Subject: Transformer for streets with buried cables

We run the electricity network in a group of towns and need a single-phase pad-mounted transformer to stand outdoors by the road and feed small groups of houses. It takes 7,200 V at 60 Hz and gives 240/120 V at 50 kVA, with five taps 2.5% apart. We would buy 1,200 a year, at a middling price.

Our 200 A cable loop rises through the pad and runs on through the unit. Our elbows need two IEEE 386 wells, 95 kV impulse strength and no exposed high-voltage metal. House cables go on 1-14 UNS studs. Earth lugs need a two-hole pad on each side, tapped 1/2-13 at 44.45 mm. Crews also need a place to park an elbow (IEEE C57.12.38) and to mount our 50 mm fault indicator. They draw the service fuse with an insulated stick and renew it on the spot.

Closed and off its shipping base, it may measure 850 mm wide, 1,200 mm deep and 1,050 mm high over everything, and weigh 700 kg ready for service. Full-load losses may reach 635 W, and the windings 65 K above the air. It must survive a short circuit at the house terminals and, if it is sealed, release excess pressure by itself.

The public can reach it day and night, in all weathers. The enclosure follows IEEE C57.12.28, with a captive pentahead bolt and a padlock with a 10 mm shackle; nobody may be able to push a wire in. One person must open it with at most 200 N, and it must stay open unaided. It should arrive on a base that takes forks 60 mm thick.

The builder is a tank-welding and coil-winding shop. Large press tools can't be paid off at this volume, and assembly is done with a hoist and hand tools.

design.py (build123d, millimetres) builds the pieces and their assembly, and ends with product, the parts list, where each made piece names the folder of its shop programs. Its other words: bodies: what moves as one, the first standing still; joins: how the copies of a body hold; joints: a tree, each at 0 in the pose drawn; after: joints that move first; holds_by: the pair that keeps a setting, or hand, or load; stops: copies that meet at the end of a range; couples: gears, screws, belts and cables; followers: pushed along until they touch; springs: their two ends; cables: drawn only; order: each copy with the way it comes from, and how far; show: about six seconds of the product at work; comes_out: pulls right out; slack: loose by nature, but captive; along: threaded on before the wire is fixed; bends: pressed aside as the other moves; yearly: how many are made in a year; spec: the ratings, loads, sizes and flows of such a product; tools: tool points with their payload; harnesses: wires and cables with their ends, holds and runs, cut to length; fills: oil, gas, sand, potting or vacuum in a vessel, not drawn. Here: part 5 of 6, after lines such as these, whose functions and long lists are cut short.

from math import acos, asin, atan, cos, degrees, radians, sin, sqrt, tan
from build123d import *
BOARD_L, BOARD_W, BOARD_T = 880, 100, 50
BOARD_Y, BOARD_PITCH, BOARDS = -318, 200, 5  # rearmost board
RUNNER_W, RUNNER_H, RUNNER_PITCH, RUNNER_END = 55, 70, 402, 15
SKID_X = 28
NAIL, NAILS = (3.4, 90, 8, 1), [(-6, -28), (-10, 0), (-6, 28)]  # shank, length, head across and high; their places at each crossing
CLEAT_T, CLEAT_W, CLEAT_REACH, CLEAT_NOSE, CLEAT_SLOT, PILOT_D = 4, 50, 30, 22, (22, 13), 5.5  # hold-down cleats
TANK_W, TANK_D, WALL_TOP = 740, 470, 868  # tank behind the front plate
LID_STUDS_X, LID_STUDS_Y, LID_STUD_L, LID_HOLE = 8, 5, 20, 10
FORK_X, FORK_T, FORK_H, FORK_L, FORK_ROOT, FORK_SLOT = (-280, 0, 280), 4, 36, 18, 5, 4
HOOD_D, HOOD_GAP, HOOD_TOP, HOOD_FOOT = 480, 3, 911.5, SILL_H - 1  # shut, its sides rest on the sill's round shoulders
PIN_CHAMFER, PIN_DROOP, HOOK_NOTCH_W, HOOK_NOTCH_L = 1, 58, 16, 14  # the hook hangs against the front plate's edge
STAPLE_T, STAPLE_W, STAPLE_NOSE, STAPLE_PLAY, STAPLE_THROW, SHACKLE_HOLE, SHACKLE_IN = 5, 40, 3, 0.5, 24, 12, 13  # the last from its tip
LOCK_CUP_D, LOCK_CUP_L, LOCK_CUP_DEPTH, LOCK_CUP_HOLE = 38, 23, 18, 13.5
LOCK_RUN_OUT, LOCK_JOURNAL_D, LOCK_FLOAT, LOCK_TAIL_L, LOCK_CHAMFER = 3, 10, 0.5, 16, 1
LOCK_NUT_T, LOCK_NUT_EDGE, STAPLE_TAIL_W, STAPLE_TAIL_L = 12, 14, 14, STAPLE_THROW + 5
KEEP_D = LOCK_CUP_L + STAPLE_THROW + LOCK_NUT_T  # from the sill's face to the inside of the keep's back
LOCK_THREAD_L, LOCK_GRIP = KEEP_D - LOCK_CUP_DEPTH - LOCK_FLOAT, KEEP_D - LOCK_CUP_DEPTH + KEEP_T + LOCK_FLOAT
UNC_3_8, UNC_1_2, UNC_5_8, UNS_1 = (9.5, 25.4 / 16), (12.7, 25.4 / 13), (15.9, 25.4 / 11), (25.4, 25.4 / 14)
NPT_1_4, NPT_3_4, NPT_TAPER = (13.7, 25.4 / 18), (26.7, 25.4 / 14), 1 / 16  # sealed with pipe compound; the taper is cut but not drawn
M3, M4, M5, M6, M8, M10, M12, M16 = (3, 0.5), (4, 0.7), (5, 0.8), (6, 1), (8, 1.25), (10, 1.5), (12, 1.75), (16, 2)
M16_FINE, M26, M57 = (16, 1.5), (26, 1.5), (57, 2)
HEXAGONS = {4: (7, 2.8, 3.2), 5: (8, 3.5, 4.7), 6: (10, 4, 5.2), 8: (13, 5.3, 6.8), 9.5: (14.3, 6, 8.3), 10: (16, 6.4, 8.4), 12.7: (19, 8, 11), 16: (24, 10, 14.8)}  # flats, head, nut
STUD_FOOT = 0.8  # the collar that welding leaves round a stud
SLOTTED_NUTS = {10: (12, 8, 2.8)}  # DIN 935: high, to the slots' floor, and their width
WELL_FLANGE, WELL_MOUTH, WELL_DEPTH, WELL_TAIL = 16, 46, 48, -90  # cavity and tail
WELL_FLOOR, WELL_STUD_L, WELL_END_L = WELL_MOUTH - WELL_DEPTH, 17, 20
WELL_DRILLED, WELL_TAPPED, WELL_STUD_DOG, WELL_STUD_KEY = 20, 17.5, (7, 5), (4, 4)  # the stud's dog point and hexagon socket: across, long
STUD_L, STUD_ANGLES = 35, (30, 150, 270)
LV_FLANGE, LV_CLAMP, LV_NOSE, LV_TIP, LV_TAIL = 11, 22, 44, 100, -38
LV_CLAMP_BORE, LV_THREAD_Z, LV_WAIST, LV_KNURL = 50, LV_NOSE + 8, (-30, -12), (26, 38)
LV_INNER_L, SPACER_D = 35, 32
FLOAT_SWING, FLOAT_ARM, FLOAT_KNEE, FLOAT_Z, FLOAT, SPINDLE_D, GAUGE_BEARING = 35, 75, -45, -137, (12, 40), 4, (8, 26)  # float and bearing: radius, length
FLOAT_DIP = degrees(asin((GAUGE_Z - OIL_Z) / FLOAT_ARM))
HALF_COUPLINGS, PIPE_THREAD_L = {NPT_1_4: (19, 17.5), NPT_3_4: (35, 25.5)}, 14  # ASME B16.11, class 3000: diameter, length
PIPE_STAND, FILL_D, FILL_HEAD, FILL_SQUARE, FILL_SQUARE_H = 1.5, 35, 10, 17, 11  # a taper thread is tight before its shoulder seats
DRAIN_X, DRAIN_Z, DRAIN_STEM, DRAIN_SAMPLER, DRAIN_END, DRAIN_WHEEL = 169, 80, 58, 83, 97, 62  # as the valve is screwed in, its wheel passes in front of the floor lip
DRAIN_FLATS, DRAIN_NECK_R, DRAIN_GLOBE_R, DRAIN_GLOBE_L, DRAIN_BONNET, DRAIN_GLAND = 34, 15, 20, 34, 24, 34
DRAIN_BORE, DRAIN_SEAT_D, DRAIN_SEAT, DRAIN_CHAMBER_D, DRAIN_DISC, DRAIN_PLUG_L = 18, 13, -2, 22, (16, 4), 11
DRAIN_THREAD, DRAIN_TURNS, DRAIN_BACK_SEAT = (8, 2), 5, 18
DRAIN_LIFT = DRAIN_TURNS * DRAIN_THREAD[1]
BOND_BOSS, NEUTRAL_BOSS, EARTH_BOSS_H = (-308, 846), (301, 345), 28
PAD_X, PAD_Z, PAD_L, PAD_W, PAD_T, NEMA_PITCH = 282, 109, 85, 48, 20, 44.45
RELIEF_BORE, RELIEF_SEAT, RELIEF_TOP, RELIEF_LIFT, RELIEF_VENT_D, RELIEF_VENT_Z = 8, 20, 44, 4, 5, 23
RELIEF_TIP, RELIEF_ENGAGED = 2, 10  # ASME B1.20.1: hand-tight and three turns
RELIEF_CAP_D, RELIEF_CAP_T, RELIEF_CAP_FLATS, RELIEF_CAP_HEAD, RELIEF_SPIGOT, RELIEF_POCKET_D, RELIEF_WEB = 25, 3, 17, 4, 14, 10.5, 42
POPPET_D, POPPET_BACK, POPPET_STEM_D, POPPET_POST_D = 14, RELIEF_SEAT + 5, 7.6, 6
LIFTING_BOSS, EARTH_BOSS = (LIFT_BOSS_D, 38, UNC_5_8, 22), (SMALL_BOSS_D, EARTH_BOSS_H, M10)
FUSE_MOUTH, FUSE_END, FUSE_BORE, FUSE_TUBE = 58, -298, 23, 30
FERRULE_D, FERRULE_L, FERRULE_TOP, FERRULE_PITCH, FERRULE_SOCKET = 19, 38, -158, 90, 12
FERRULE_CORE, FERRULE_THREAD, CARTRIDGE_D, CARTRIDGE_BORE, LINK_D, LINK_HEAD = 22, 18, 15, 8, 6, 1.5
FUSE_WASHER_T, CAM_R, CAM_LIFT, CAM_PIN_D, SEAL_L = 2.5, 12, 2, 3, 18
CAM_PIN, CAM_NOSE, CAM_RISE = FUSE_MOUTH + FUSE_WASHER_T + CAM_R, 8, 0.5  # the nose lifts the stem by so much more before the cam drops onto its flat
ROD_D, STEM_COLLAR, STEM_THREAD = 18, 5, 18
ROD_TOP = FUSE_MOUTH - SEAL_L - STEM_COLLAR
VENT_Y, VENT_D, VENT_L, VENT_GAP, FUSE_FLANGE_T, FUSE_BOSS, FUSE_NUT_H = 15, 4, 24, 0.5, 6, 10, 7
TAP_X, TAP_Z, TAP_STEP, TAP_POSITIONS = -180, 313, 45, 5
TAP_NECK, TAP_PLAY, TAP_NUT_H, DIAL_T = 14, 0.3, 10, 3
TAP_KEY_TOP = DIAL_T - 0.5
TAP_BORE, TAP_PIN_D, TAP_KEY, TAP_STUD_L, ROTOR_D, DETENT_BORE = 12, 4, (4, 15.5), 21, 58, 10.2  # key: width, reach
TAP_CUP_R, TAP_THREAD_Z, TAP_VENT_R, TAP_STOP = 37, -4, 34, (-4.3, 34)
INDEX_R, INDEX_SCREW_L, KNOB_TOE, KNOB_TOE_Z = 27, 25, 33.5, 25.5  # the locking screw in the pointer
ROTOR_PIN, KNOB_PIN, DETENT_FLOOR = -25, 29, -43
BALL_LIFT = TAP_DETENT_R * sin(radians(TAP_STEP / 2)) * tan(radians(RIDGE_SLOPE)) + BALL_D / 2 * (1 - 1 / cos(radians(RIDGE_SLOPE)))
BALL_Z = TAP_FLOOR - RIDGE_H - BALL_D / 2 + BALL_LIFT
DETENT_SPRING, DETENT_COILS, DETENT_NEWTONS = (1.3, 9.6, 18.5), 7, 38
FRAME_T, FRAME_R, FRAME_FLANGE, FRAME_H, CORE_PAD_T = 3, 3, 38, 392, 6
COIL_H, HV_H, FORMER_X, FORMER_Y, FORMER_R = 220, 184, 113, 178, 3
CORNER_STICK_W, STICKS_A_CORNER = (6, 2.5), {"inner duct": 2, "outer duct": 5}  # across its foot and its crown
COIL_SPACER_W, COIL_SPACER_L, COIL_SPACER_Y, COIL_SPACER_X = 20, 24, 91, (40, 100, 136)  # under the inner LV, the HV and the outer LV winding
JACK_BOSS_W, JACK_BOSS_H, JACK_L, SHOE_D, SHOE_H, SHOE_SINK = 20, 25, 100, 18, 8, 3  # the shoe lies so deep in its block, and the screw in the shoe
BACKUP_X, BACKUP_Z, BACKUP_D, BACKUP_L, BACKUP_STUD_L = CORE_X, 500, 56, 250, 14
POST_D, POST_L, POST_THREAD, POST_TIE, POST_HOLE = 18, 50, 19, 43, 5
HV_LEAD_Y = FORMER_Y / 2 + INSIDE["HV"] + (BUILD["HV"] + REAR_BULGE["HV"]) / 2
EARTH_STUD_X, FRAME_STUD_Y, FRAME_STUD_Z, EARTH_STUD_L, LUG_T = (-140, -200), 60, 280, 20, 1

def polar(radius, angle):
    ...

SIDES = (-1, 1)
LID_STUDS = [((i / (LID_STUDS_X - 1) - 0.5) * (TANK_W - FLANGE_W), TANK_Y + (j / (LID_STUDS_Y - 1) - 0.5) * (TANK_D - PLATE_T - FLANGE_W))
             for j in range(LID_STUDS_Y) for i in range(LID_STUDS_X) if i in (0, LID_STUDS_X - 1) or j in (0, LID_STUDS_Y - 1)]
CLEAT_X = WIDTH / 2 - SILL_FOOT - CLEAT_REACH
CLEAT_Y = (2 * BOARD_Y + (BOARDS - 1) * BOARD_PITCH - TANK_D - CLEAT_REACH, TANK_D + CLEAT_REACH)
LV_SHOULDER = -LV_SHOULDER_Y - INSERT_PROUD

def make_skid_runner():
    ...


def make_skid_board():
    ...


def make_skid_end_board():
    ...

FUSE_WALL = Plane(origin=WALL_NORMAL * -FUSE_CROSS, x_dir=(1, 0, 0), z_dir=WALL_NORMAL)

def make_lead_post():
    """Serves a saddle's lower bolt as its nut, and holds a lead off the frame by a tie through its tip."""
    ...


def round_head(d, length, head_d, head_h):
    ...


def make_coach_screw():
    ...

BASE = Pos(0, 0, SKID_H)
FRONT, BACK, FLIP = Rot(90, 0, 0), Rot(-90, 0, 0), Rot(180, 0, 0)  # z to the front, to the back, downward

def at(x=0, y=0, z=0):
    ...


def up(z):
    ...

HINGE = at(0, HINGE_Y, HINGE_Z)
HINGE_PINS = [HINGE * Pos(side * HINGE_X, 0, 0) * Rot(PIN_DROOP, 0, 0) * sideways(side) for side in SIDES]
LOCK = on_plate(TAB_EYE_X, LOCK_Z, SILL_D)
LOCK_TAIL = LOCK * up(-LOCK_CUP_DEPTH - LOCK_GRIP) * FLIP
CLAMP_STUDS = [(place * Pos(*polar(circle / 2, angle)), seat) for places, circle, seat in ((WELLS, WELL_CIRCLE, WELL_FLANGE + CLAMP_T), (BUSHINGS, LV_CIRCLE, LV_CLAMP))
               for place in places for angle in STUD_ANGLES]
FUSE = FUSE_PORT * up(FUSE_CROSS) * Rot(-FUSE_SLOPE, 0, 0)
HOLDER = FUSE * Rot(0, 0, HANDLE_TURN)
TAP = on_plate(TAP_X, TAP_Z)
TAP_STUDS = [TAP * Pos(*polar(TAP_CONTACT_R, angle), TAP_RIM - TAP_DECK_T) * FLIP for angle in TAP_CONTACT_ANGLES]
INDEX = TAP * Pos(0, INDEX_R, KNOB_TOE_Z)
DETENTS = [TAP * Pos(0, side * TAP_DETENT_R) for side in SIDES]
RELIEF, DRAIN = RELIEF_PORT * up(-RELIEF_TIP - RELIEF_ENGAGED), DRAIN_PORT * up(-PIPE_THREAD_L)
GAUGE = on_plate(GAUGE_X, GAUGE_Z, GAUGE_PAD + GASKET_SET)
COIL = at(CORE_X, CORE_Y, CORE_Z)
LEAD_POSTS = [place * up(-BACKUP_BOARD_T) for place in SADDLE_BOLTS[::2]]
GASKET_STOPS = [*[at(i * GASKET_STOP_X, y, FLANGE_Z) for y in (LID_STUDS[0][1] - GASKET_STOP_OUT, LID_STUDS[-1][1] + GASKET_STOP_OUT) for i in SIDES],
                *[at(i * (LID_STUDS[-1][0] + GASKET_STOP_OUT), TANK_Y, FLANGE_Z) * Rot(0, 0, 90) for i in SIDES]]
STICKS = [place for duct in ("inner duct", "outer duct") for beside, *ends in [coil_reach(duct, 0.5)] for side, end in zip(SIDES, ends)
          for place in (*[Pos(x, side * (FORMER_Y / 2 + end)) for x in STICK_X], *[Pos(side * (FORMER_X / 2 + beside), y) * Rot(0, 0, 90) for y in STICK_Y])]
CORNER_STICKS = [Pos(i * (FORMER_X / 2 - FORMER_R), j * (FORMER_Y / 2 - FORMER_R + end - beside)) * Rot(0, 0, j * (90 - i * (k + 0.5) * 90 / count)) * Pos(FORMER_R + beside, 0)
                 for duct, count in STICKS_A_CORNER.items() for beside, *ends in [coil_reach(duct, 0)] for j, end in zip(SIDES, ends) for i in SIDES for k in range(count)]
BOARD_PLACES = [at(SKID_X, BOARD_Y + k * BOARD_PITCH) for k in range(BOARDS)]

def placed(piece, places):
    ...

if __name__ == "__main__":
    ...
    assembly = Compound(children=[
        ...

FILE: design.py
        *placed(make_lead_post(), LEAD_POSTS),  # Lead post

        *placed(make_skid_runner(), [Pos(SKID_X + k * RUNNER_PITCH, BOARD_Y + (BOARDS - 1) * BOARD_PITCH / 2) for k in (-1, 0, 1)]),  # Skid runner
        *placed(make_skid_board(), BOARD_PLACES[1:-1]),  # Skid board
        *placed(make_skid_end_board(), [BOARD_PLACES[0], BOARD_PLACES[-1] * up(-BOARD_T) * FLIP]),  # Skid end board
        *placed(round_head(*NAIL), [board * Pos(k * RUNNER_PITCH + x, y, -1) for board in BOARD_PLACES for k in (-1, 0, 1) for x, y in NAILS]),  # Nail
        *placed(make_coach_screw(), [at(side * CLEAT_X, y, CLEAT_T) for y in CLEAT_Y for side in SIDES]),  # Coach screw
    ])


# The product

def copies(name, count, first=1):
    return [f"{name}-{k}" for k in range(first, first + count)]


def point(place, x=0, y=0, z=0):
    return [round(v, 3) for v in (place * Pos(x, y, z)).position]


def way(place, x=0, y=0, z=1):
    return [round(v, 5) for v in (place * Pos(x, y, z)).position - place.position]


def thread(size, male, start, end, x=0, y=0):
    return {"male": male, "d": size[0], "pitch": round(size[1], 3), "from": [x, y, start], "to": [x, y, end]}


def made(material, finish, *names, **more):
    return {name: {"folder": name.lower().replace(" ", "_").replace("-", "_"), "material": material, "finish": finish, **more} for name in names}


def bought(what, *names, **more):
    return {name: {"bought": what, **more} for name in names}


def joined(kind, others, *names):
    """Each copy to one other, or to the others in turn."""
    return [[name, others if isinstance(others, str) else others[k * len(others) // len(names)], kind] for k, name in enumerate(names)]


def put(names, source=None, travel=None, **more):
    return {"put": [names] if isinstance(names, str) else names, **({"from": source, "travel": travel} if source else {}), **more}


def group(name, *steps):
    return {"group": name, "steps": list(steps)}


GREEN, STEEL, STAINLESS, PAPER, TINNED = "#566256 paint", "mild steel S235", "stainless steel 304", "#b98f57 plastic", "tin"
ABOVE, BELOW, AHEAD, BEHIND, LEFT, RIGHT = [0, 0, 1], [0, 0, -1], [0, -1, 0], [0, 1, 0], [-1, 0, 0], [1, 0, 0]
HOOD_EARTH = ["Earth stud-4", "Earth nut-4", "Earth washer-4", "Earth nut-8"]
HOOD_COPIES = ["Hood wrapper-1", "Hood front-1", "Hood rib-1", "Baffle web-1", "Baffle lip-1", "Left baffle-1", "Right baffle-1", "Front baffle-1", "Lock tab-1",
               "Drip bar-1", "Baffle strip-1", "Hood handle-1", *copies("Hinge leaf", 2), *HOOD_EARTH]
TAP_END = TAP_STEP * (TAP_POSITIONS - 1) / 2
FUSE_STROKE = 360
LOCKED = int(360 * STAPLE_THROW / UNC_1_2[1])
INDEX_FREE, INDEX_OUT = (round(360 * travel / M5[1]) for travel in (DIAL_T + 1, INDEX_SCREW_L))  # the locking screw clear of the dial, and out of the knob
INNER_STICKS = [*copies("Duct stick", 10), *copies("Corner stick", 4 * STICKS_A_CORNER["inner duct"])]
OUTER_STICKS = [stick for stick in copies("Duct stick", len(STICKS)) + copies("Corner stick", len(CORNER_STICKS)) if stick not in INNER_STICKS]
COIL_SPACERS = copies("Coil spacer", 4 * len(COIL_SPACER_X))
# The tap on each contact in turn: they come from the two sides of the break by turns, so that the five positions give 1008, 984, 960, 936 and 912 turns
CONTACT_TAPS = (3, 4, 2, 5, 1, 6)
HV_WIRE, HV_AMPS = "4 mm2 white PTFE", 7.3
DRAIN_UNIT, GAUGE_UNIT = "brass drain valve 3/4 NPT with sampler and plug", "magnetic float oil level gauge"


def lug(on, size, place, out):
    return {"on": on, "by": f"ring {size}", "at": point(place), "out": out, "row": way(place)}


def winding_end(x):
    return {"on": "HV winding-1", "by": "lead", "at": point(COIL, x, HV_LEAD_Y, HV_H / 2), "out": ABOVE, "row": RIGHT, "pitch": 3.4}


def post_tie(k, along):
    return {"post": {"tie": f"Lead post-{k + 1}", "at": point(LEAD_POSTS[k], z=-POST_L - 2), "along": along}}


def hv_lead(name, net, start, by_way_of, end, **more):
    """by_way_of: free lengths, holds and the places that it is dressed through."""
    return {"name": name, "after": "Fuse nut-1", "ends": {"a": start, "b": end}, **more,
            "runs": [{"via": ["a", *[point(BASE, *spot) if isinstance(spot, tuple) else spot for spot in by_way_of], "b"], "cover": "brown sleeve", "dressed": True}],
            "wires": [[net, "a.1", "b.1", HV_WIRE, HV_AMPS]]}


product = {
    "name": "Single-phase pad-mounted transformer",
    "yearly": 1200,

    "pieces": {
        **made(STEEL, GREEN, "Front plate", "Tank wall", "Tank floor", "Floor bar", "Floor lip", "Floor boss", "Rim", "Top flange", "Slotted brace", "Lid",
               "Weather cap", "Cap back", "Indicator bracket", "Hood wrapper", "Hood front", "Hood rib", "Baffle web", "Baffle lip", "Left baffle",
               "Right baffle", "Front baffle", "Lock tab", "Front sill", "Left sill", "Right sill", "Hold-down cleat", "Stiffener", "Side stiffener",
               "Lid stiffener", "Lifting pad", "Gasket stop", "Baffle strip", "Cap tongue", "Cap fork", "Gutter lip", "Drip bar"),
        **made(STAINLESS, GREEN, "LV insert", "Middle stiffener", "Parking stand", "Hinge leaf", "Hood handle", "Lock cup"),
        **made(STAINLESS, "stainless steel", "Hinge pin", "Earth bar", "Nameplate", "Holder washer", "Staple", "Lock keep", "Core earth strap"),
        **made(STAINLESS, GREEN, "Lifting boss", threads=[thread(UNC_5_8, False, 0, -LIFTING_BOSS[-1])]),
        **made(STAINLESS, "stainless steel", "Earth boss", threads=[thread(M10, False, 0, -EARTH_BOSS_H)]),
        **made(STAINLESS, "stainless steel", "Earth pad", threads=[thread(UNC_1_2, False, PAD_T, 0, side * NEMA_PITCH / 2) for side in SIDES]),
        **made(STEEL, GREEN, "Gauge pad", "Sill spacer"),
        **made(STAINLESS, "stainless steel", "Lock nut", threads=[thread(UNC_1_2, False, LOCK_NUT_T, 0)]),
        **made("phosphor bronze", "bronze", "Lock bolt", threads=[thread(UNC_1_2, True, -LOCK_RUN_OUT, -LOCK_THREAD_L), thread(M10, True, -LOCK_GRIP, -LOCK_GRIP - LOCK_TAIL_L)]),
        **made("aluminium 5052-H32", "#3a3c3a paint", "Earth tag"),
        **made("rubber NBR", "black rubber", "Lid gasket", "Well gasket", "LV gasket", "Fuse gasket", "Tap gasket", "Gauge gasket", "Holder seal", "Vent plug"),

        **made("cast epoxy", "#c9a274 plastic", "Bushing well", "LV bushing"),
        **made("copper ETP", TINNED, "Well conductor", threads=[thread(M10, True, WELL_TAIL, WELL_TAIL - WELL_END_L),
                                                               thread(UNC_3_8, False, WELL_FLOOR, WELL_FLOOR - WELL_TAPPED)]),
        **made("phosphor bronze", TINNED, "Well stud", threads=[thread(UNC_3_8, True, WELL_STUD_L, WELL_STUD_DOG[1] - WELL_DRILLED)]),
        **made("steel DC01", "#cdb878 zinc", "Well clamp"),
        **made("TPE", "#dc3c3c plastic", "Dust cap"),
        **made("copper ETP", "copper", "LV stud", threads=[thread(M16, True, LV_SHOULDER, LV_SHOULDER - LV_INNER_L), thread(UNS_1, True, LV_THREAD_Z, LV_TIP)]),
        **made("BMC", "black plastic", "LV clamp", "Tap knob"),
        **made("copper ETP", TINNED, "Loop bar"),
        **made("copper ETP", "copper", "X1 lead", "Outer X2 lead", "Inner X2 lead", "X3 lead", "Lead spacer"),

        **made("BMC", "black plastic", "Fuse housing", threads=[{"male": True, "d": M57[0], "pitch": M57[1], "from": point(FUSE_WALL.location), "to": point(FUSE_WALL.location, z=FUSE_BOSS)}]),
        **made("BMC", "black plastic", "Fuse nut", threads=[thread(M57, False, 0, FUSE_NUT_H)]),
        **made("PP", "#3b3a3c plastic", "Drip shield"),
        **made("phosphor bronze", "bronze", "Fuse contact", "Tap bridge", flexible=True),
        **made("pultruded GRP", "#d8cfa8 plastic", "Holder rod", threads=[thread(M12, True, FERRULE_TOP, FERRULE_TOP - FERRULE_THREAD + 1),
                                                                         thread(M8, False, ROD_TOP, ROD_TOP - STEM_THREAD - 2)]),
        **made("pultruded GRP", "#d8cfa8 plastic", "Lead post"),
        **made("brass C360", "brass", "Holder stem", threads=[thread(M8, True, ROD_TOP, ROD_TOP - STEM_THREAD)]),
        **made("aluminium A356", "black paint", "Fuse handle"),
        **made("brass C360", "brass", "Ferrule", threads=[thread(M12, False, 0, -FERRULE_THREAD)]),
        **made("filament-wound GRP", "#d8cfa8 plastic", "Cartridge tube"),
        **made("brass C360", "brass", "Cartridge plug", threads=[thread(M12, True, 0, FERRULE_THREAD - 1)]),

        **made("BMC", "black plastic", "Tap body", threads=[thread(M26, True, TAP_KEY_TOP, TAP_NECK)]),
        **made("aluminium 5052-H32", "#202020 anodised aluminium", "Tap dial"),
        **made("BMC", "black plastic", "Tap nut", threads=[thread(M26, False, 0, TAP_NUT_H)]),
        **made("G10 laminate", "#b9b56a plastic", "Tap deck", "Tap shaft", "Tap rotor", "Fuse board"),
        **made("brass C360", "brass", "Tap contact", threads=[thread(M5, True, TAP_THREAD_Z, -TAP_STUD_L)]),

        **made("brass C360", "brass", "Relief body", threads=[thread(NPT_1_4, True, RELIEF_TIP, PIPE_THREAD_L), thread(M16_FINE, False, RELIEF_TOP, RELIEF_TOP - RELIEF_SPIGOT - 3)]),
        **made("brass C360", "brass", "Relief poppet", "Gauge stop"),
        **made("brass C360", "brass", "Relief cap", threads=[thread(M16_FINE, True, RELIEF_TOP, RELIEF_TOP - RELIEF_SPIGOT)]),
        **made(STAINLESS, "stainless steel", "Relief spring", "Detent spring"),
        **made(STAINLESS, "stainless steel", "Fill plug", threads=[thread(NPT_3_4, True, -3, 1 - PIPE_THREAD_L - PIPE_STAND)]),

        **made("grain-oriented electrical steel", "steel", "Core loop"),
        **made("copper winding", "copper", "Inner LV winding", "HV winding", "Outer LV winding"),
        **made("insulation winding", PAPER, "Coil former", "Inner barrier", "Outer barrier", "Coil wrap"),
        **made("pressboard", PAPER, "Duct stick", "Core pad", "Yoke pad", "Leg pad", "Coil spacer"),
        **made("laminated pressboard", PAPER, "End collar", "Corner stick"),
        **made("densified wood", "beech", "Coil block", "Fuse saddle", "Lead brace", "Lead cleat"),
        **made("pultruded GRP", "#a8382c plastic", "Coil support"),
        **made(STEEL, "steel", "Frame base", "Frame upright", "Top brace", "Top bracket", "Jack boss", "Jack shoe"),
        **made("stainless spring steel 301", "stainless steel", "Contact spring", flexible=True),
        **made("pine", "pine", "Skid runner", "Skid board", "Skid end board"),

        **bought("steel band 12.7 x 0.5, strapping", "Core band", material="steel", finish="blackened steel", grams=69, flexible=True),
        **bought("flexible tinned copper braid 120 mm2, pressed ends 30 x 5, holes 11 and 17 at 100", "LV braid", material="copper", finish=TINNED, grams=150),
        **bought("bayonet fuse link 15 kV 15 A", "Fuse link", material="copper", finish="zinc steel", grams=8),
        **bought("oil-immersed current-limiting backup fuse 8.3 kV 80 A 50 kA", "Backup fuse", material="filament-wound GRP", finish="#5f7d4e plastic", grams=1200,
                 threads=[thread(M6, True, side * BACKUP_L / 2, side * (BACKUP_L / 2 + BACKUP_STUD_L)) for side in SIDES]),
        **bought(GAUGE_UNIT, "Gauge case", material="aluminium", finish="aluminium", grams=90),
        **bought(GAUGE_UNIT, "Gauge dial", material="aluminium", finish="black paint", grams=4),
        **bought(GAUGE_UNIT, "Gauge glass", material="PC", finish="clear", grams=4),
        **bought(GAUGE_UNIT, "Gauge float", material="PA6", finish="white plastic", grams=18),
        **bought(DRAIN_UNIT, "Drain valve", material="brass", finish="brass", grams=480,
                 threads=[thread(NPT_3_4, True, 1, PIPE_THREAD_L), thread(NPT_3_4, False, DRAIN_END, DRAIN_END - DRAIN_PLUG_L - 1),
                          {"male": False, "d": DRAIN_THREAD[0], "pitch": DRAIN_THREAD[1], "from": [0, DRAIN_BACK_SEAT, DRAIN_STEM], "to": [0, DRAIN_GLAND, DRAIN_STEM]}]),
        **bought(DRAIN_UNIT, "Drain wheel", material="brass", finish="brass", grams=120,
                 threads=[thread(DRAIN_THREAD, True, DRAIN_BACK_SEAT - DRAIN_LIFT, DRAIN_GLAND)]),
        **bought(DRAIN_UNIT, "Drain plug", material="brass", finish="brass", grams=70, threads=[thread(NPT_3_4, True, PIPE_STAND, -DRAIN_PLUG_L)]),
        **bought("weld-on half coupling 3/4 NPT, ASME B16.11 class 3000", "Pipe boss", material=STEEL, finish=GREEN, grams=95,
                 threads=[thread(NPT_3_4, False, 0, -HALF_COUPLINGS[NPT_3_4][1])]),
        **bought("weld-on half coupling 1/4 NPT, ASME B16.11 class 3000", "Relief boss", material=STEEL, finish=GREEN, grams=23,
                 threads=[thread(NPT_1_4, False, 0, -HALF_COUPLINGS[NPT_1_4][1])]),
        **bought("split ring 16 x 1.5", "Pull ring", material="stainless steel", finish="stainless steel", grams=1),
        **bought("weld stud 3/8-16 x 35, stainless", "Clamp stud", material=STAINLESS, finish="stainless steel", grams=19, threads=[thread(UNC_3_8, True, 2, STUD_L)]),
        **bought("all-metal hexagon lock nut 3/8-16, stainless", "Clamp nut", material=STAINLESS, finish="stainless steel", grams=7, threads=[thread(UNC_3_8, False, 0, HEXAGONS[9.5][2])]),
        **bought("weld stud M8 x 20, stainless", "Lid stud", material=STAINLESS, finish="stainless steel", grams=8, threads=[thread(M8, True, 2, LID_STUD_L)]),
        **bought("weld stud M6 x 20, stainless", "Earth stud", material=STAINLESS, finish="stainless steel", grams=4.5, threads=[thread(M6, True, STUD_FOOT, EARTH_STUD_L)]),
        **bought("hexagon bolt 1/2-13 x 3/4, stainless", "Earth bolt", material=STAINLESS, finish="stainless steel", grams=38, threads=[thread(UNC_1_2, True, 0, -19)]),
        **bought("carriage bolt DIN603 M10 x 30", "Carriage bolt", material="steel", finish="zinc steel", grams=35, threads=[thread(M10, True, -6, -30)]),
        **bought("carriage bolt DIN603 M8 x 20, stainless", "Keep bolt", material=STAINLESS, finish="stainless steel", grams=16, threads=[thread(M8, True, -5, -20)]),
        **bought("flanged coach screw 8 x 40", "Coach screw", material="steel", finish="zinc steel", grams=24, threads=[thread((8, -3.6), True, -CLEAT_T, -40)]),
        **bought("ring-shank nail 3.4 x 90", "Nail", material="steel", finish="zinc steel", grams=7),
        **bought("spring pin 2.5 x 16, stainless", "Tail pin", material=STAINLESS, finish="stainless steel", grams=0.4),
        **bought("spring pin 3 x 12, stainless", "Keeper pin", material=STAINLESS, finish="stainless steel", grams=0.5),
        **bought("spring pin 3 x 20, stainless", "Handle pin", material=STAINLESS, finish="stainless steel", grams=1),
        **bought("spring pin 4 x 24, stainless", "Knob pin", material=STAINLESS, finish="stainless steel", grams=2),
        **bought("spring pin 4 x 50, stainless", "Rotor pin", material=STAINLESS, finish="stainless steel", grams=3.5),
        **bought("ISO4017 M6x12", "Cap bolt", finish="stainless steel"),
        **bought("ISO4017 M6x16", "Terminal bolt", "Strap bolt"),
        **bought("ISO4017 M6x25", "Cleat bolt"),
        **bought("ISO4017 M6x100", "Saddle bolt"),
        **bought("ISO4017 M8x16", "Sill bolt", finish="stainless steel"),
        **bought("ISO4017 M10x25", "Bracket bolt"),
        **bought("ISO4017 M10x30", "Frame bolt", "Braid bolt"),
        **bought("ISO4017 M10x100", "Jack screw"),
        **bought("ISO4762 M5x25", "Index screw", material=STAINLESS, finish="blackened steel"),
        **bought("ISO7045 M3x8", "Bridge screw"),
        **bought("ISO7045 M4x20", "Deck screw"),
        **bought("ISO7045 M5x10", "Contact screw"),
        **bought("ISO7045 M5x25", "Gauge screw", finish="stainless steel"),
        **bought("ISO10511 M4", "Deck nut"),
        **bought("slotted nut DIN935 M10, stainless", "Tail nut", material=STAINLESS, finish="stainless steel", grams=12, threads=[thread(M10, False, 0, SLOTTED_NUTS[10][0])]),
        **bought("ISO4032 M5", "Contact nut", finish="brass"),
        **bought("ISO4032 M6", "Terminal nut", "Saddle nut", "Cleat nut", "Earth nut", "Strap nut"),
        **bought("ISO4032 M8", "Lid nut", "Keep nut", finish="stainless steel"),
        **bought("ISO4032 M10", "Bar nut", "Frame nut", "Bracket nut", "Braid nut", "Jack nut"),
        **bought("ISO4032 M16", "Lead nut", finish="brass"),
        **bought("ISO7089 M5", "Gauge washer", finish="stainless steel"),
        **bought("ISO7089 M8", "Thrust washer", finish="stainless steel"),
        **bought("DIN137 M8", "Hinge washer", finish="stainless steel"),
        **bought("ISO7089 M10", "Clamp washer", "Tail washer", finish="stainless steel"),
        **bought("serrated lock washer DIN6798 M8, stainless", "Sill washer", material=STAINLESS, finish="stainless steel", grams=0.7),
        **bought("serrated lock washer DIN6798 M6, stainless", "Cap washer", material=STAINLESS, finish="stainless steel", grams=0.3),
        **bought("conical spring washer DIN6796 M3", "Bridge washer", material="spring steel", finish="zinc steel", grams=0.14),
        **bought("conical spring washer DIN6796 M5", "Contact washer", material="spring steel", finish="zinc steel", grams=0.7),
        **bought("conical spring washer DIN6796 M6", "Terminal washer", "Earth washer", "Cleat washer", "Saddle washer", "Strap washer", material="spring steel", finish="zinc steel", grams=1.4),
        **bought("conical spring washer DIN6796 M8, stainless", "Lid washer", "Keep washer", material=STAINLESS, finish="stainless steel", grams=3.1),
        **bought("conical spring washer DIN6796 M10", "Bar washer", "Frame washer", "Bracket washer", "Braid washer", material="spring steel", finish="zinc steel", grams=6.5),
        **bought("conical spring washer DIN6796 M16", "Lead washer", material="spring steel", finish="zinc steel", grams=30),
        **bought("knurled press-in insert M5 x 8 for thermosets", "Contact insert", "Knob insert", material="brass", finish="brass", grams=0.8, threads=[thread(M5, False, 0, -8)]),
        **bought("RIVET 3x3.5", "Rivet"),
        **bought("BALL 10", "Detent ball"),
        **bought("ORING 9x1.8", "Shaft seal", material="rubber NBR"),
        **bought("ORING 9x2", "Relief seal", material="rubber NBR"),
        **bought("FOOT 30x16", "Hood bumper"),
    },
    "bodies": {
        "tank": ["Front plate-1"],
        "hood": HOOD_COPIES,
        "left pin": ["Hinge pin-1", "Keeper pin-1"],
        "right pin": ["Hinge pin-2", "Keeper pin-2"],
        "lock bolt": ["Lock bolt-1", "Tail washer-1", "Tail nut-1", "Tail pin-1"],
        "staple": ["Lock nut-1", "Staple-1"],
        "fuse seal": ["Holder seal-1", "Holder washer-1"],
        "fuse holder": ["Holder rod-1", "Holder stem-1", "Handle pin-1", "Ferrule-1", "Ferrule-2", "Cartridge tube-1", "Fuse link-1", "Cartridge plug-1"],
        "fuse handle": ["Fuse handle-1"],
        "tap rotor": ["Tap shaft-1", "Shaft seal-1", "Shaft seal-2", "Tap rotor-1", "Rotor pin-1", "Tap bridge-1", *copies("Bridge washer", 2), *copies("Bridge screw", 2),
                      *copies("Detent spring", 2), "Tap knob-1", "Knob pin-1", "Knob insert-1"],
        "index screw": ["Index screw-1"],
        **{f"detent ball {k}": [f"Detent ball-{k}"] for k in (1, 2)},
        "poppet": ["Relief poppet-1", "Relief seal-1", "Pull ring-1"],
        "float": ["Gauge float-1"],
        "drain wheel": ["Drain wheel-1"],
    },
    "joins": [
        # Oil-tight fillet welds on the tank, drawn-arc welds under the studs, stitch welds on belts, hood and sill; 309L filler where stainless meets mild steel
        *joined("weld", "Front plate-1", "LV insert-1", "Tank wall-1", "Tank floor-1", "Floor lip-1", "Rim-1", "Top flange-1", "Slotted brace-1", "Earth boss-1",
                "Earth boss-2", "Pipe boss-1", "Pipe boss-2", "Relief boss-1", "Gauge pad-1", "Parking stand-1", "Indicator bracket-1", "Earth bar-1",
                "Earth pad-1", "Earth pad-2", *copies("Hinge leaf", 2, 3), *copies("Clamp stud", 6)),
        *joined("weld", "LV insert-1", *copies("Clamp stud", 9, 7)),
        *joined("weld", "Tank wall-1", "Tank floor-1", "Top flange-1", *copies("Lifting boss", 2), *copies("Lifting pad", 2), *copies("Cap fork", len(FORK_X)), "Slotted brace-2",
                *copies("Hold-down cleat", 2, 3), *copies("Stiffener", 3, 3), *copies("Side stiffener", 6)),
        *joined("weld", "Front plate-1", "Middle stiffener-1", *copies("Stiffener", 2)),
        *joined("weld", "Middle stiffener-1", "LV insert-1", "Side stiffener-2", "Side stiffener-5"),
        *joined("weld", 2 * copies("Stiffener", 3, 3), *copies("Side stiffener", 6)),
        *joined("weld", 2 * copies("Stiffener", 2), "Side stiffener-1", "Side stiffener-3", "Side stiffener-4", "Side stiffener-6"),
        *joined("weld", copies("Lifting boss", 2), *copies("Lifting pad", 2)),
        *joined("weld", ["Stiffener-4", "Stiffener-4", "Frame upright-1", "Baffle web-1"], *copies("Earth stud", 4)),
        *joined("weld", "Rim-1", "Gutter lip-1"),
        *joined("weld", "Lid-1", *copies("Lid stiffener", 2)),
        *joined("weld", "Tank floor-1", *copies("Floor boss", 2), *copies("Floor bar", 2)),
        *joined("weld", "Top flange-1", *copies("Gasket stop", len(GASKET_STOPS)), *copies("Lid stud", len(LID_STUDS))),
        *joined("glue", "Top flange-1", "Lid gasket-1"),
        *joined("weld", "Weather cap-1", "Cap back-1", *copies("Cap tongue", 2)),
        *joined("glue", "Weather cap-1", *copies("Hood bumper", 2)),
        *joined("weld", "Hood wrapper-1", "Hood front-1", "Baffle web-1", "Drip bar-1", "Left baffle-1", "Right baffle-1", *copies("Hinge leaf", 2)),
        *joined("weld", "Hood front-1", "Hood rib-1", "Front baffle-1", "Baffle strip-1", "Lock tab-1", "Hood handle-1"),
        *joined("weld", "Front baffle-1", "Baffle strip-1"),
        *joined("weld", "Baffle web-1", "Baffle lip-1"),
        *joined("weld", "Front sill-1", "Left sill-1", "Right sill-1", "Lock cup-1"),
        *joined("weld", "Lock nut-1", "Staple-1"),
        *joined("weld", ["Left sill-1", "Right sill-1"], *copies("Sill spacer", 6)),
        *joined("weld", ["Left sill-1", "Right sill-1"], *copies("Hold-down cleat", 2)),
        *joined("press", copies("Hinge pin", 2), *copies("Keeper pin", 2)),
        *joined("press", "Lock bolt-1", "Tail pin-1"),
        *joined("overmould", copies("Well conductor", 2), *copies("Bushing well", 2)),
        *joined("overmould", copies("LV stud", 3), *copies("LV bushing", 3)),
        *joined("press", copies("Bushing well", 2), *copies("Dust cap", 2)),
        *joined("press", "Fuse housing-1", "Vent plug-1", *copies("Contact insert", 2)),
        *joined("snap", "Fuse housing-1", "Drip shield-1"),
        *joined("press", "Holder stem-1", "Handle pin-1"),
        *joined("glue", "Cartridge tube-1", *copies("Ferrule", 2)),
        *joined("press", "Tap shaft-1", "Rotor pin-1", "Knob pin-1"),
        *joined("press", "Tap knob-1", "Knob insert-1"),
        *joined("linked", "Relief poppet-1", "Pull ring-1"),
        *joined("glue", "Gauge case-1", "Gauge glass-1"),
        *joined("clamp", "Backup fuse-1", *copies("Fuse saddle", 2)),
        # The coil is baked into one block by the epoxy on its paper
        *joined("glue", "Inner LV winding-1", "Coil former-1", *INNER_STICKS),
        *joined("glue", "Inner barrier-1", "HV winding-1", *INNER_STICKS),
        *joined("glue", "HV winding-1", *copies("End collar", 2), *OUTER_STICKS),
        *joined("glue", "Outer barrier-1", *OUTER_STICKS),
        *joined("glue", "Outer LV winding-1", "Outer barrier-1", "Coil wrap-1"),
        *joined("weld", "Inner LV winding-1", "X3 lead-1", "Inner X2 lead-1"),
        *joined("weld", "Outer LV winding-1", "X1 lead-1", "Outer X2 lead-1"),
        *joined("tie", "Core loop-1", *copies("Core band", 2)),  # each band is tensioned and shut by a crimped seal
        *joined("tie", "Core loop-2", *copies("Core band", 2)),
        *joined("weld", "Core earth strap-1", *copies("Core loop", 2)),
        *joined("weld", copies("Top brace", 2), *copies("Jack boss", 4)),
        *joined("weld", "Frame base-1", *copies("Frame upright", 2)),
        *joined("glue", ["Frame base-1", *copies("Frame upright", 2)], *copies("Core pad", 6)),
        *joined("glue", "Frame base-1", *copies("Coil support", 2)),
        *joined("glue", copies("End collar", 2), *copies("Yoke pad", 4)),
        *joined("glue", copies("Coil support", 2), *COIL_SPACERS),
        *joined("glue", "Coil wrap-1", *copies("Leg pad", 2)),
        *joined("glue", "End collar-2", *copies("Coil block", 4)),
    ],
    "joints": [
        {"name": "hood", "type": "hinge", "on": "tank", "moves": "hood", "at": point(HINGE), "axis": RIGHT, "range": [0, 180], "holds_by": "hand"},
        # The hinge pins are loose in all four leaves, each captive between its hook and its keeper
        *[{"name": pin, "type": "hinge", "on": "tank", "moves": pin, "at": point(place), "axis": RIGHT, "slack": True} for pin, place in zip(("left pin", "right pin"), HINGE_PINS)],
        {"name": "lock", "type": "hinge", "on": "tank", "moves": "lock bolt", "at": point(LOCK, z=-LOCK_CUP_L), "axis": BEHIND, "range": [0, LOCKED]},
        {"name": "staple", "type": "slide", "on": "tank", "moves": "staple", "at": point(LOCK, z=-KEEP_D), "axis": AHEAD, "range": [0, STAPLE_THROW]},
        {"name": "fuse", "type": "slide", "on": "tank", "moves": "fuse seal", "at": point(FUSE), "axis": way(FUSE), "range": [0, FUSE_STROKE],
         "after": {"fuse latch": 90}, "comes_out": True, "holds_by": "hand"},  # only when drawn: at home the seal and the handle's hook hold it
        {"name": "fuse stem", "type": "slide", "on": "fuse seal", "moves": "fuse holder", "at": point(FUSE, z=FUSE_MOUTH), "axis": way(FUSE), "range": [-CAM_LIFT, CAM_RISE]},
        {"name": "fuse latch", "type": "hinge", "on": "fuse holder", "moves": "fuse handle", "at": point(HOLDER, z=CAM_PIN), "axis": way(HOLDER, 0, 1, 0),
         "range": [0, 90], "holds_by": ["Fuse handle-1", "Holder washer-1"]},
        {"name": "tap", "type": "hinge", "on": "tank", "moves": "tap rotor", "at": point(TAP), "axis": AHEAD, "range": [-TAP_END, TAP_END],
         "after": {"tap lock": INDEX_FREE}, "holds_by": ["Detent ball-1", "Tap body-1"]},
        {"name": "tap lock", "type": "screw", "on": "tap rotor", "moves": "index screw", "at": point(INDEX), "axis": AHEAD, "pitch": M5[1], "range": [0, INDEX_OUT],
         "comes_out": True},
        *[{"name": f"detent {k}", "type": "slide", "on": "tap rotor", "moves": f"detent ball {k}", "at": point(place, z=BALL_Z), "axis": BEHIND, "range": [0, round(BALL_LIFT + 0.1, 1)]}
          for k, place in enumerate(DETENTS, 1)],
        {"name": "relief", "type": "slide", "on": "tank", "moves": "poppet", "at": point(RELIEF), "axis": AHEAD, "range": [0, RELIEF_LIFT]},
        {"name": "level", "type": "hinge", "on": "tank", "moves": "float", "at": point(GAUGE), "axis": AHEAD, "range": [-FLOAT_SWING, FLOAT_SWING], "holds_by": "load"},
        {"name": "drain", "type": "screw", "on": "tank", "moves": "drain wheel", "at": point(DRAIN, z=DRAIN_STEM), "axis": ABOVE, "pitch": DRAIN_THREAD[1],
         "range": [0, 360 * DRAIN_TURNS]},
    ],
    "couples": [{"follows": "staple", "drive": "lock", "ratio": UNC_1_2[1] / 360, "between": ["Lock nut-1", "Lock bolt-1"]}],
    "stops": [
        {"joint": "hood", "at": 0, "between": ["Hood wrapper-1", "Hood bumper-1"]},
        {"joint": "hood", "at": 180, "between": ["Hood wrapper-1", "Right sill-1"]},
        {"joint": "staple", "at": 0, "between": ["Lock nut-1", "Lock keep-1"]},
        {"joint": "staple", "at": STAPLE_THROW, "between": ["Lock nut-1", "Lock cup-1"]},
        {"joint": "fuse", "at": 0, "between": ["Holder washer-1", "Fuse housing-1"]},
        {"joint": "fuse latch", "at": 0, "between": ["Fuse handle-1", "Holder washer-1"]},
        {"joint": "fuse latch", "at": 90, "between": ["Fuse handle-1", "Holder stem-1"]},
        {"joint": "tap", "at": -TAP_END, "between": ["Rotor pin-1", "Tap body-1"]},
        {"joint": "tap", "at": TAP_END, "between": ["Rotor pin-1", "Tap body-1"]},
        {"joint": "tap lock", "at": 0, "between": ["Index screw-1", "Knob insert-1"]},
        {"joint": "relief", "at": 0, "between": ["Relief poppet-1", "Relief body-1"]},  # under its spring alone it rests 0.2 higher, on the O-ring
        {"joint": "relief", "at": RELIEF_LIFT, "between": ["Relief poppet-1", "Relief cap-1"]},
        *[{"joint": "drain", "at": turned, "between": ["Drain wheel-1", "Drain valve-1"]} for turned in (0, 360 * DRAIN_TURNS)],
    ],
    "followers": [*[{"joint": f"detent {k}", "between": [f"Detent ball-{k}", "Tap body-1"], "toward": -1} for k in (1, 2)],
                  {"joint": "fuse stem", "between": ["Fuse handle-1", "Holder washer-1"], "toward": -1}],
    "springs": [
        *[{"copy": f"Detent spring-{k}", "from": ["tap rotor", point(place, z=DETENT_FLOOR)], "to": [f"detent ball {k}", point(place, z=DETENT_FLOOR + DETENT_SPRING[2])]}
          for k, place in enumerate(DETENTS, 1)],
        {"copy": "Relief spring-1", "from": ["tank", point(RELIEF, z=RELIEF_WEB)], "to": ["poppet", point(RELIEF, z=POPPET_BACK)]},
    ],
    "bends": [*[["Tap bridge-1", contact] for contact in copies("Tap contact", len(TAP_STUDS))],
              ["Fuse contact-1", "Ferrule-1"], ["Fuse contact-1", "Ferrule-2"], ["Fuse contact-2", "Ferrule-2"]],
    "order": [
        group("plate", put("Front plate-1"), put("LV insert-1", AHEAD, 20), put(copies("Clamp stud", len(CLAMP_STUDS)), AHEAD, 20),
              put(["Earth boss-1", "Earth boss-2", "Pipe boss-1", "Pipe boss-2", "Relief boss-1", "Gauge pad-1", "Parking stand-1", "Indicator bracket-1",
                   "Earth bar-1", "Earth pad-1", "Earth pad-2"], AHEAD, 40),
              put("Rim-1", AHEAD, 130), put("Gutter lip-1", AHEAD, 20), put("Floor lip-1", AHEAD, 130),
              put(["Slotted brace-1", "Middle stiffener-1", *copies("Hinge leaf", 2, 3), *copies("Stiffener", 2)], BEHIND, 40)),
        group("flange", put("Top flange-1"), put(copies("Gasket stop", len(GASKET_STOPS)), ABOVE, 20), put(copies("Lid stud", len(LID_STUDS)), ABOVE, 20)),
        put("Tank floor-1"), put(copies("Floor bar", 2), BELOW, 20), put(copies("Floor boss", 2), ABOVE, 20), put("Tank wall-1", ABOVE, 60),
        put("Lifting boss-1", LEFT, 50), put("Lifting boss-2", RIGHT, 50), put(copies("Cap fork", len(FORK_X)), BEHIND, 20), put("Slotted brace-2", AHEAD, 60),
        put("Lifting pad-1", RIGHT, 30), put("Lifting pad-2", LEFT, 30), put(copies("Stiffener", 3, 3), AHEAD, TANK_D), put(copies("Earth stud", 2), AHEAD, 30),
        put(copies("Side stiffener", 6), AHEAD, TANK_D), put(copies("Hold-down cleat", 2, 3), BEHIND, 20), put("@plate", AHEAD, 60), put("@flange", BEHIND, TANK_D + 80),

        group("coil", put("Coil former-1"), put("X3 lead-1", AHEAD, 30), put("Inner LV winding-1", in_place="wound"), put("Inner X2 lead-1", ABOVE, 220),
              put(INNER_STICKS, BELOW, COIL_H + 10), put("Inner barrier-1", in_place="wound"), put("End collar-2", BELOW, COIL_H + 10),
              put("End collar-1", BELOW, 30), put("HV winding-1", in_place="wound"), put(OUTER_STICKS, BELOW, COIL_H + 10),
              put("Outer barrier-1", in_place="wound"), put("Outer X2 lead-1", AHEAD, 30), put("Outer LV winding-1", in_place="wound"),
              put("X1 lead-1", AHEAD, 30), put("Coil wrap-1", in_place="wound"),
              put(copies("Yoke pad", 2), BELOW, 20), put(copies("Yoke pad", 2, 3), ABOVE, 20), put("Leg pad-1", LEFT, 20), put("Leg pad-2", RIGHT, 20),
              put("Core loop-1", in_place="opened"), put("Core loop-2", in_place="opened"), put(copies("Core band", 2), in_place="tied"),
              put("Core earth strap-1", ABOVE, 20)),
        group("backup fuse", put("Backup fuse-1"), put("Fuse saddle-1", LEFT, 100), put("Fuse saddle-2", RIGHT, 100), put("Fuse board-1", BEHIND, 20),
              put(copies("Saddle washer", 4), AHEAD, 10), put(copies("Saddle bolt", 4), AHEAD, 110),
              put([*copies("Saddle nut", 2), *copies("Lead post", 2)], BEHIND, 25), put("Terminal washer-2", LEFT, 20), put("Terminal washer-3", RIGHT, 20),
              put("Terminal nut-2", LEFT, 20), put("Terminal nut-3", RIGHT, 20)),
        *[group(f"brace {k}", put(f"Top brace-{k}"), put(copies("Jack boss", 2, 2 * k - 1), [0, side, 0], 20)) for k, side in enumerate(SIDES, 1)],
        group("core and coil", put("Frame base-1"), put(copies("Frame upright", 2), ABOVE, 60), put("Earth stud-3", LEFT, 30), put(copies("Core pad", 6), ABOVE, FRAME_H),
              put(copies("Coil support", 2), ABOVE, FRAME_H), put(COIL_SPACERS, ABOVE, 20), put("@coil", ABOVE, FRAME_H + 10),
              put("Strap washer-1", LEFT, 20), put("Strap bolt-1", LEFT, 25), put("Strap nut-1", RIGHT, 20),
              put(copies("Coil block", 4), ABOVE, 120), put(copies("Jack shoe", 4), ABOVE, 20), put("@brace 1", ABOVE, 300), put("@brace 2", ABOVE, 300),
              put(copies("Frame bolt", 2), AHEAD, 35), put(copies("Frame bolt", 2, 3), BEHIND, 35),
              *[put(copies(name, 2, first), source, 30) for name in ("Frame washer", "Frame nut") for first, source in ((1, BEHIND), (3, AHEAD))],
              put(copies("Jack nut", 4), ABOVE, 20), put(copies("Jack screw", 4), ABOVE, JACK_L),
              put("LV braid-2", ABOVE, 200), put(["LV braid-1", "LV braid-3"], BEHIND, 20), put(copies("Braid bolt", 3), AHEAD, 35),
              put(copies("Braid washer", 3), BEHIND, 25), put(copies("Braid nut", 3), BEHIND, 25),
              put("Lead brace-1", BEHIND, 20), put(copies("Cleat bolt", 2), AHEAD, 30), put(copies("Cleat washer", 2), BEHIND, 15), put(copies("Cleat nut", 2), BEHIND, 15),
              put("Lead cleat-1", LEFT, 20), put(copies("Cleat bolt", 2, 3), RIGHT, 30), put(copies("Cleat washer", 2, 3), LEFT, 15), put(copies("Cleat nut", 2, 3), LEFT, 15),
              put("@backup fuse", ABOVE, 60), put(copies("Frame bolt", 2, 5), BEHIND, 35),
              *[put(copies(name, 2, 5), path=[[0, -100, 0], [0, 0, 250]]) for name in ("Frame washer", "Frame nut")]),
        put("@core and coil", path=[[0, 0, 100], [0, 8, 0], [0, 0, 850]]),  # it passes the mouth centred, with 15 to spare before and behind
        *[step for k, side in enumerate(SIDES, 1) for step in (
            put(f"Top bracket-{k}", ABOVE, 540), put(f"Carriage bolt-{k}", path=[[0, 32 * side, 0], [0, 0, 50], [0, -55 * side, 0], [0, 0, 500]]),
            put(f"Bracket washer-{k}", [0, -side, 0], 25), put(f"Bracket nut-{k}", [0, -side, 0], 25), put(copies("Bracket bolt", 2, 2 * k - 1), [-side, 0, 0], 30),
            *[put(copies(name, 2, 2 * k + 1), path=[[18 * side, 0, 0], [0, 0, 45], [-30 * side, 0, 0], [0, 0, 500]]) for name in ("Bracket washer", "Bracket nut")])],
        put(copies("Earth nut", 2), AHEAD, 30), put(copies("Earth washer", 2), AHEAD, 30), put(copies("Earth nut", 2, 5), AHEAD, 30),
        put("Earth nut-3", LEFT, 30), put("Earth washer-3", LEFT, 30), put("Earth nut-7", LEFT, 30),

        *[step for k in (1, 2) for step in (group(f"well {k}", put(f"Well conductor-{k}"), put(f"Bushing well-{k}", in_place="poured"), put(f"Well stud-{k}", AHEAD, 70),
                                                  put(f"Well gasket-{k}", BEHIND, 120)),
                                            put(f"@well {k}", AHEAD, 150))],
        *[step for k in (1, 2, 3) for step in (group(f"bushing {k}", put(f"LV stud-{k}"), put(f"LV bushing-{k}", in_place="poured"), put(f"LV gasket-{k}", BEHIND, 90),
                                                     *([put("Lead spacer-1", BEHIND, 40)] if k == 2 else [])),
                                               put(f"@bushing {k}", AHEAD, 120))],
        put([*copies("Well clamp", 2), *copies("LV clamp", 3)], AHEAD, 120), put(copies("Clamp washer", len(CLAMP_STUDS)), AHEAD, 30),
        put(copies("Clamp nut", len(CLAMP_STUDS)), AHEAD, 30), put(copies("Dust cap", 2), AHEAD, 30),
        put(copies("Lead washer", 3), BEHIND, 36), put(copies("Lead nut", 3), BEHIND, 30),
        group("loop bar", put("Loop bar-1"), put("Terminal bolt-1", AHEAD, 20), put("Terminal washer-1", BEHIND, 20), put("Terminal nut-1", BEHIND, 20)),
        put("@loop bar", BEHIND, 30), put(copies("Bar washer", 2), BEHIND, 20), put(copies("Bar nut", 2), BEHIND, 20),

        group("tap rotor", put("Tap shaft-1"), put("Tap rotor-1", BEHIND, 50), put("Rotor pin-1", RIGHT, 50), put(copies("Shaft seal", 2), AHEAD, 45),
              put("Tap bridge-1", BEHIND, 20), put(copies("Bridge washer", 2), BEHIND, 25), put(copies("Bridge screw", 2), BEHIND, 25),
              put(copies("Detent spring", 2), AHEAD, 80), put(copies("Detent ball", 2), AHEAD, 65)),
        group("tap deck", put("Tap deck-1"), put(copies("Tap contact", 6), AHEAD, 25), put(copies("Contact nut", 6), BEHIND, 20), put(copies("Contact nut", 6, 7), BEHIND, 20)),
        group("tap changer", put("Tap body-1"), put("@tap rotor", BEHIND, 95), put("Thrust washer-1", BEHIND, 20), put("@tap deck", BEHIND, 20),
              put(copies("Deck screw", 3), BEHIND, 20), put(copies("Deck nut", 3), AHEAD, 40), put("Tap gasket-1", AHEAD, 50)),
        put("@tap changer", path=[[0, 170, 0], [0, 0, 680]]), put("Tap dial-1", AHEAD, 40), put("Tap nut-1", AHEAD, 40),
        group("tap knob", put("Tap knob-1"), put("Knob insert-1", AHEAD, 15)), put("@tap knob", AHEAD, 30), put("Knob pin-1", RIGHT, 30), put("Index screw-1", AHEAD, 30),

        group("fuse housing", put("Fuse housing-1"), put(copies("Contact insert", 4), way(FUSE, 0, 1, 0), 15), put(copies("Fuse contact", 2), way(FUSE, 0, 1, 0), 40),
              put(copies("Contact spring", 2), way(FUSE, 0, 1, 0), 40), *[put(copies(name, 4), way(FUSE, 0, 1, 0), 15) for name in ("Contact washer", "Contact screw")],
              put("Vent plug-1", BEHIND, 15), put("Fuse gasket-1", path=[[0, -19, 0], [0, 0, 4], way(FUSE, z=80)])),
        put("@fuse housing", path=[[0, 16, 0], [0, 0, -6], way(FUSE, z=-110)]),
        put("Fuse nut-1", path=[[0, -11, 0], [0, 0, 6], way(FUSE, z=80)]), put("Drip shield-1", way(FUSE, 0, -1, 0), 35),
        group("fuse holder", put("Cartridge tube-1"), put("Ferrule-1", way(FUSE), 20), put("Ferrule-2", way(FUSE, z=-1), 20), put("Fuse link-1", way(FUSE, z=-1), 115),
              put("Cartridge plug-1", way(FUSE, z=-1), 20), put("Holder rod-1", way(FUSE), 15), put("Holder stem-1", way(FUSE), 20), put("Holder seal-1", way(FUSE), 45),
              put("Holder washer-1", way(FUSE), 25)),
        put("@fuse holder", way(FUSE), FUSE_STROKE), put("Fuse handle-1", way(HOLDER, -1, 0, 0), 40), put("Handle pin-1", way(HOLDER, 0, 1, 0), 25),

        group("poppet", put("Relief poppet-1"), put("Relief seal-1", BEHIND, 10)),
        group("relief valve", put("Relief body-1"), put("@poppet", AHEAD, 40), put("Relief spring-1", AHEAD, 40), put("Relief cap-1", AHEAD, 40),
              put("Pull ring-1", in_place="opened")),
        put("@relief valve", AHEAD, 20), put(["Drain valve-1", "Drain wheel-1", "Drain plug-1"], AHEAD, 40), put("Gauge gasket-1", AHEAD, 20), put(copies("Gauge stop", 4), AHEAD, 20),
        put(["Gauge case-1", "Gauge dial-1", "Gauge glass-1", "Gauge float-1"], path=[[0, -33.5, 0], way(GAUGE, *polar(-FLOAT_ARM, -FLOAT_DIP), FLOAT_ARM), [0, -90, 0]]),
        put(copies("Gauge washer", 4), AHEAD, 10), put(copies("Gauge screw", 4), AHEAD, 30),
        put(copies("Earth tag", 2), AHEAD, 20), put(copies("Earth bolt", 2), AHEAD, 25),

        group("lid", put("Lid-1"), put(copies("Lid stiffener", 2), BELOW, 20)), put("Lid gasket-1", ABOVE, 60), put("@lid", ABOVE, 90),
        put(copies("Lid washer", len(LID_STUDS)), ABOVE, 20), put(copies("Lid nut", len(LID_STUDS)), ABOVE, 20),
        put("Fill plug-1", AHEAD, 20),  # the oil goes in under vacuum before it
        group("cap", put("Weather cap-1"), put("Cap back-1", BEHIND, 20), put(copies("Cap tongue", 2), BELOW, 100), put("Nameplate-1", BEHIND, 10),
              put(copies("Rivet", 4), BEHIND, 10), put(copies("Hood bumper", 2), ABOVE, 10)),
        put("@cap", path=[[0, 40, 0], [0, 0, 120]]), *[put(copies(name, 2), path=[[0, 0, -14], [0, -80, 0]]) for name in ("Cap washer", "Cap bolt")],
        group("sill", put("Front sill-1"), put("Lock cup-1", BEHIND, 40), put("Left sill-1", LEFT, 40), put("Right sill-1", RIGHT, 40),
              put([*copies("Sill spacer", 3), "Hold-down cleat-1"], RIGHT, 40), put([*copies("Sill spacer", 3, 4), "Hold-down cleat-2"], LEFT, 40)),
        group("staple", put("Lock nut-1"), put("Staple-1", RIGHT, 10)),

        group("sill and lock", put("@sill"), put("@staple", BEHIND, 40), put("Lock keep-1", BEHIND, 70), put(copies("Keep bolt", 2), AHEAD, 25), put("Lock bolt-1", AHEAD, 80),
              put(["Tail washer-1", *copies("Keep washer", 2)], BEHIND, 20), put(["Tail nut-1", *copies("Keep nut", 2)], BEHIND, 20), put("Tail pin-1", way(LOCK_TAIL, 0, 1, 0), 20)),
        put("@sill and lock", AHEAD, 130),
        *[put(copies(name, 3, first), path=[[-18 * side, 0, 0], [0, -150, 0], [0, 0, 200]]) for name in ("Sill washer", "Sill bolt") for side, first in zip(SIDES, (1, 4))],
        group("hood", put("Hood wrapper-1"), put("Hood front-1", BEHIND, 20), put("Hood rib-1", AHEAD, HOOD_D), put("Front baffle-1", ABOVE, 60), put("Baffle web-1", AHEAD, 70),
              put("Baffle lip-1", AHEAD, 70), put(["Left baffle-1", "Right baffle-1"], ABOVE, 40), put(["Lock tab-1", "Hood handle-1"], BEHIND, 10),
              put(["Drip bar-1", "Baffle strip-1"], ABOVE, 40), put(copies("Hinge leaf", 2), BELOW, 20),
              *[put(name, BEHIND, 30) for name in HOOD_EARTH]),
        put("@hood", ABOVE, 40), put(copies("Hinge washer", 2), AHEAD, 30),
        *[put(f"Hinge pin-{k}", path=[[95 * side, 0, 0], [0, -150, 0]], turn={"at": point(HINGE), "axis": RIGHT, "angle": -PIN_DROOP}) for k, side in enumerate(SIDES, 1)],
        put(copies("Keeper pin", 2), way(HINGE_PINS[0], 0, -1, 0), 15),
        group("skid", put("Skid runner-2"), put([*copies("Skid board", BOARDS - 2), *copies("Skid end board", 2)], ABOVE, 20), put(["Skid runner-1", "Skid runner-3"], BELOW, 20),
              put(copies("Nail", 3 * BOARDS * len(NAILS)), ABOVE, 100)),
        put("@skid", BELOW, 20), put(copies("Coach screw", 2), ABOVE, 250), put(copies("Coach screw", 2, 3), ABOVE, 50),
    ],
    "show": [
        {"move": {"tap lock": INDEX_FREE}, "seconds": 0.3},
        {"move": {"relief": RELIEF_LIFT, "tap": TAP_END, "fuse latch": 90}, "seconds": 0.7},
        {"move": {"relief": 0, "tap": -TAP_END, "fuse": FUSE_STROKE, "drain": 180 * DRAIN_TURNS, "level": -FLOAT_SWING}, "seconds": 1},
        {"move": {"tap": 0, "fuse": 0, "drain": 0, "level": 0}, "seconds": 0.8},
        {"move": {"fuse latch": 0, "tap lock": 0}, "seconds": 0.5},
        {"move": {"hood": 180}, "seconds": 1.2},
        {"move": {"lock": LOCKED}, "seconds": 0.5},
        {"move": {"lock": 0}, "seconds": 0.4},
        {"move": {"hood": 0}, "seconds": 1.1},
    ],
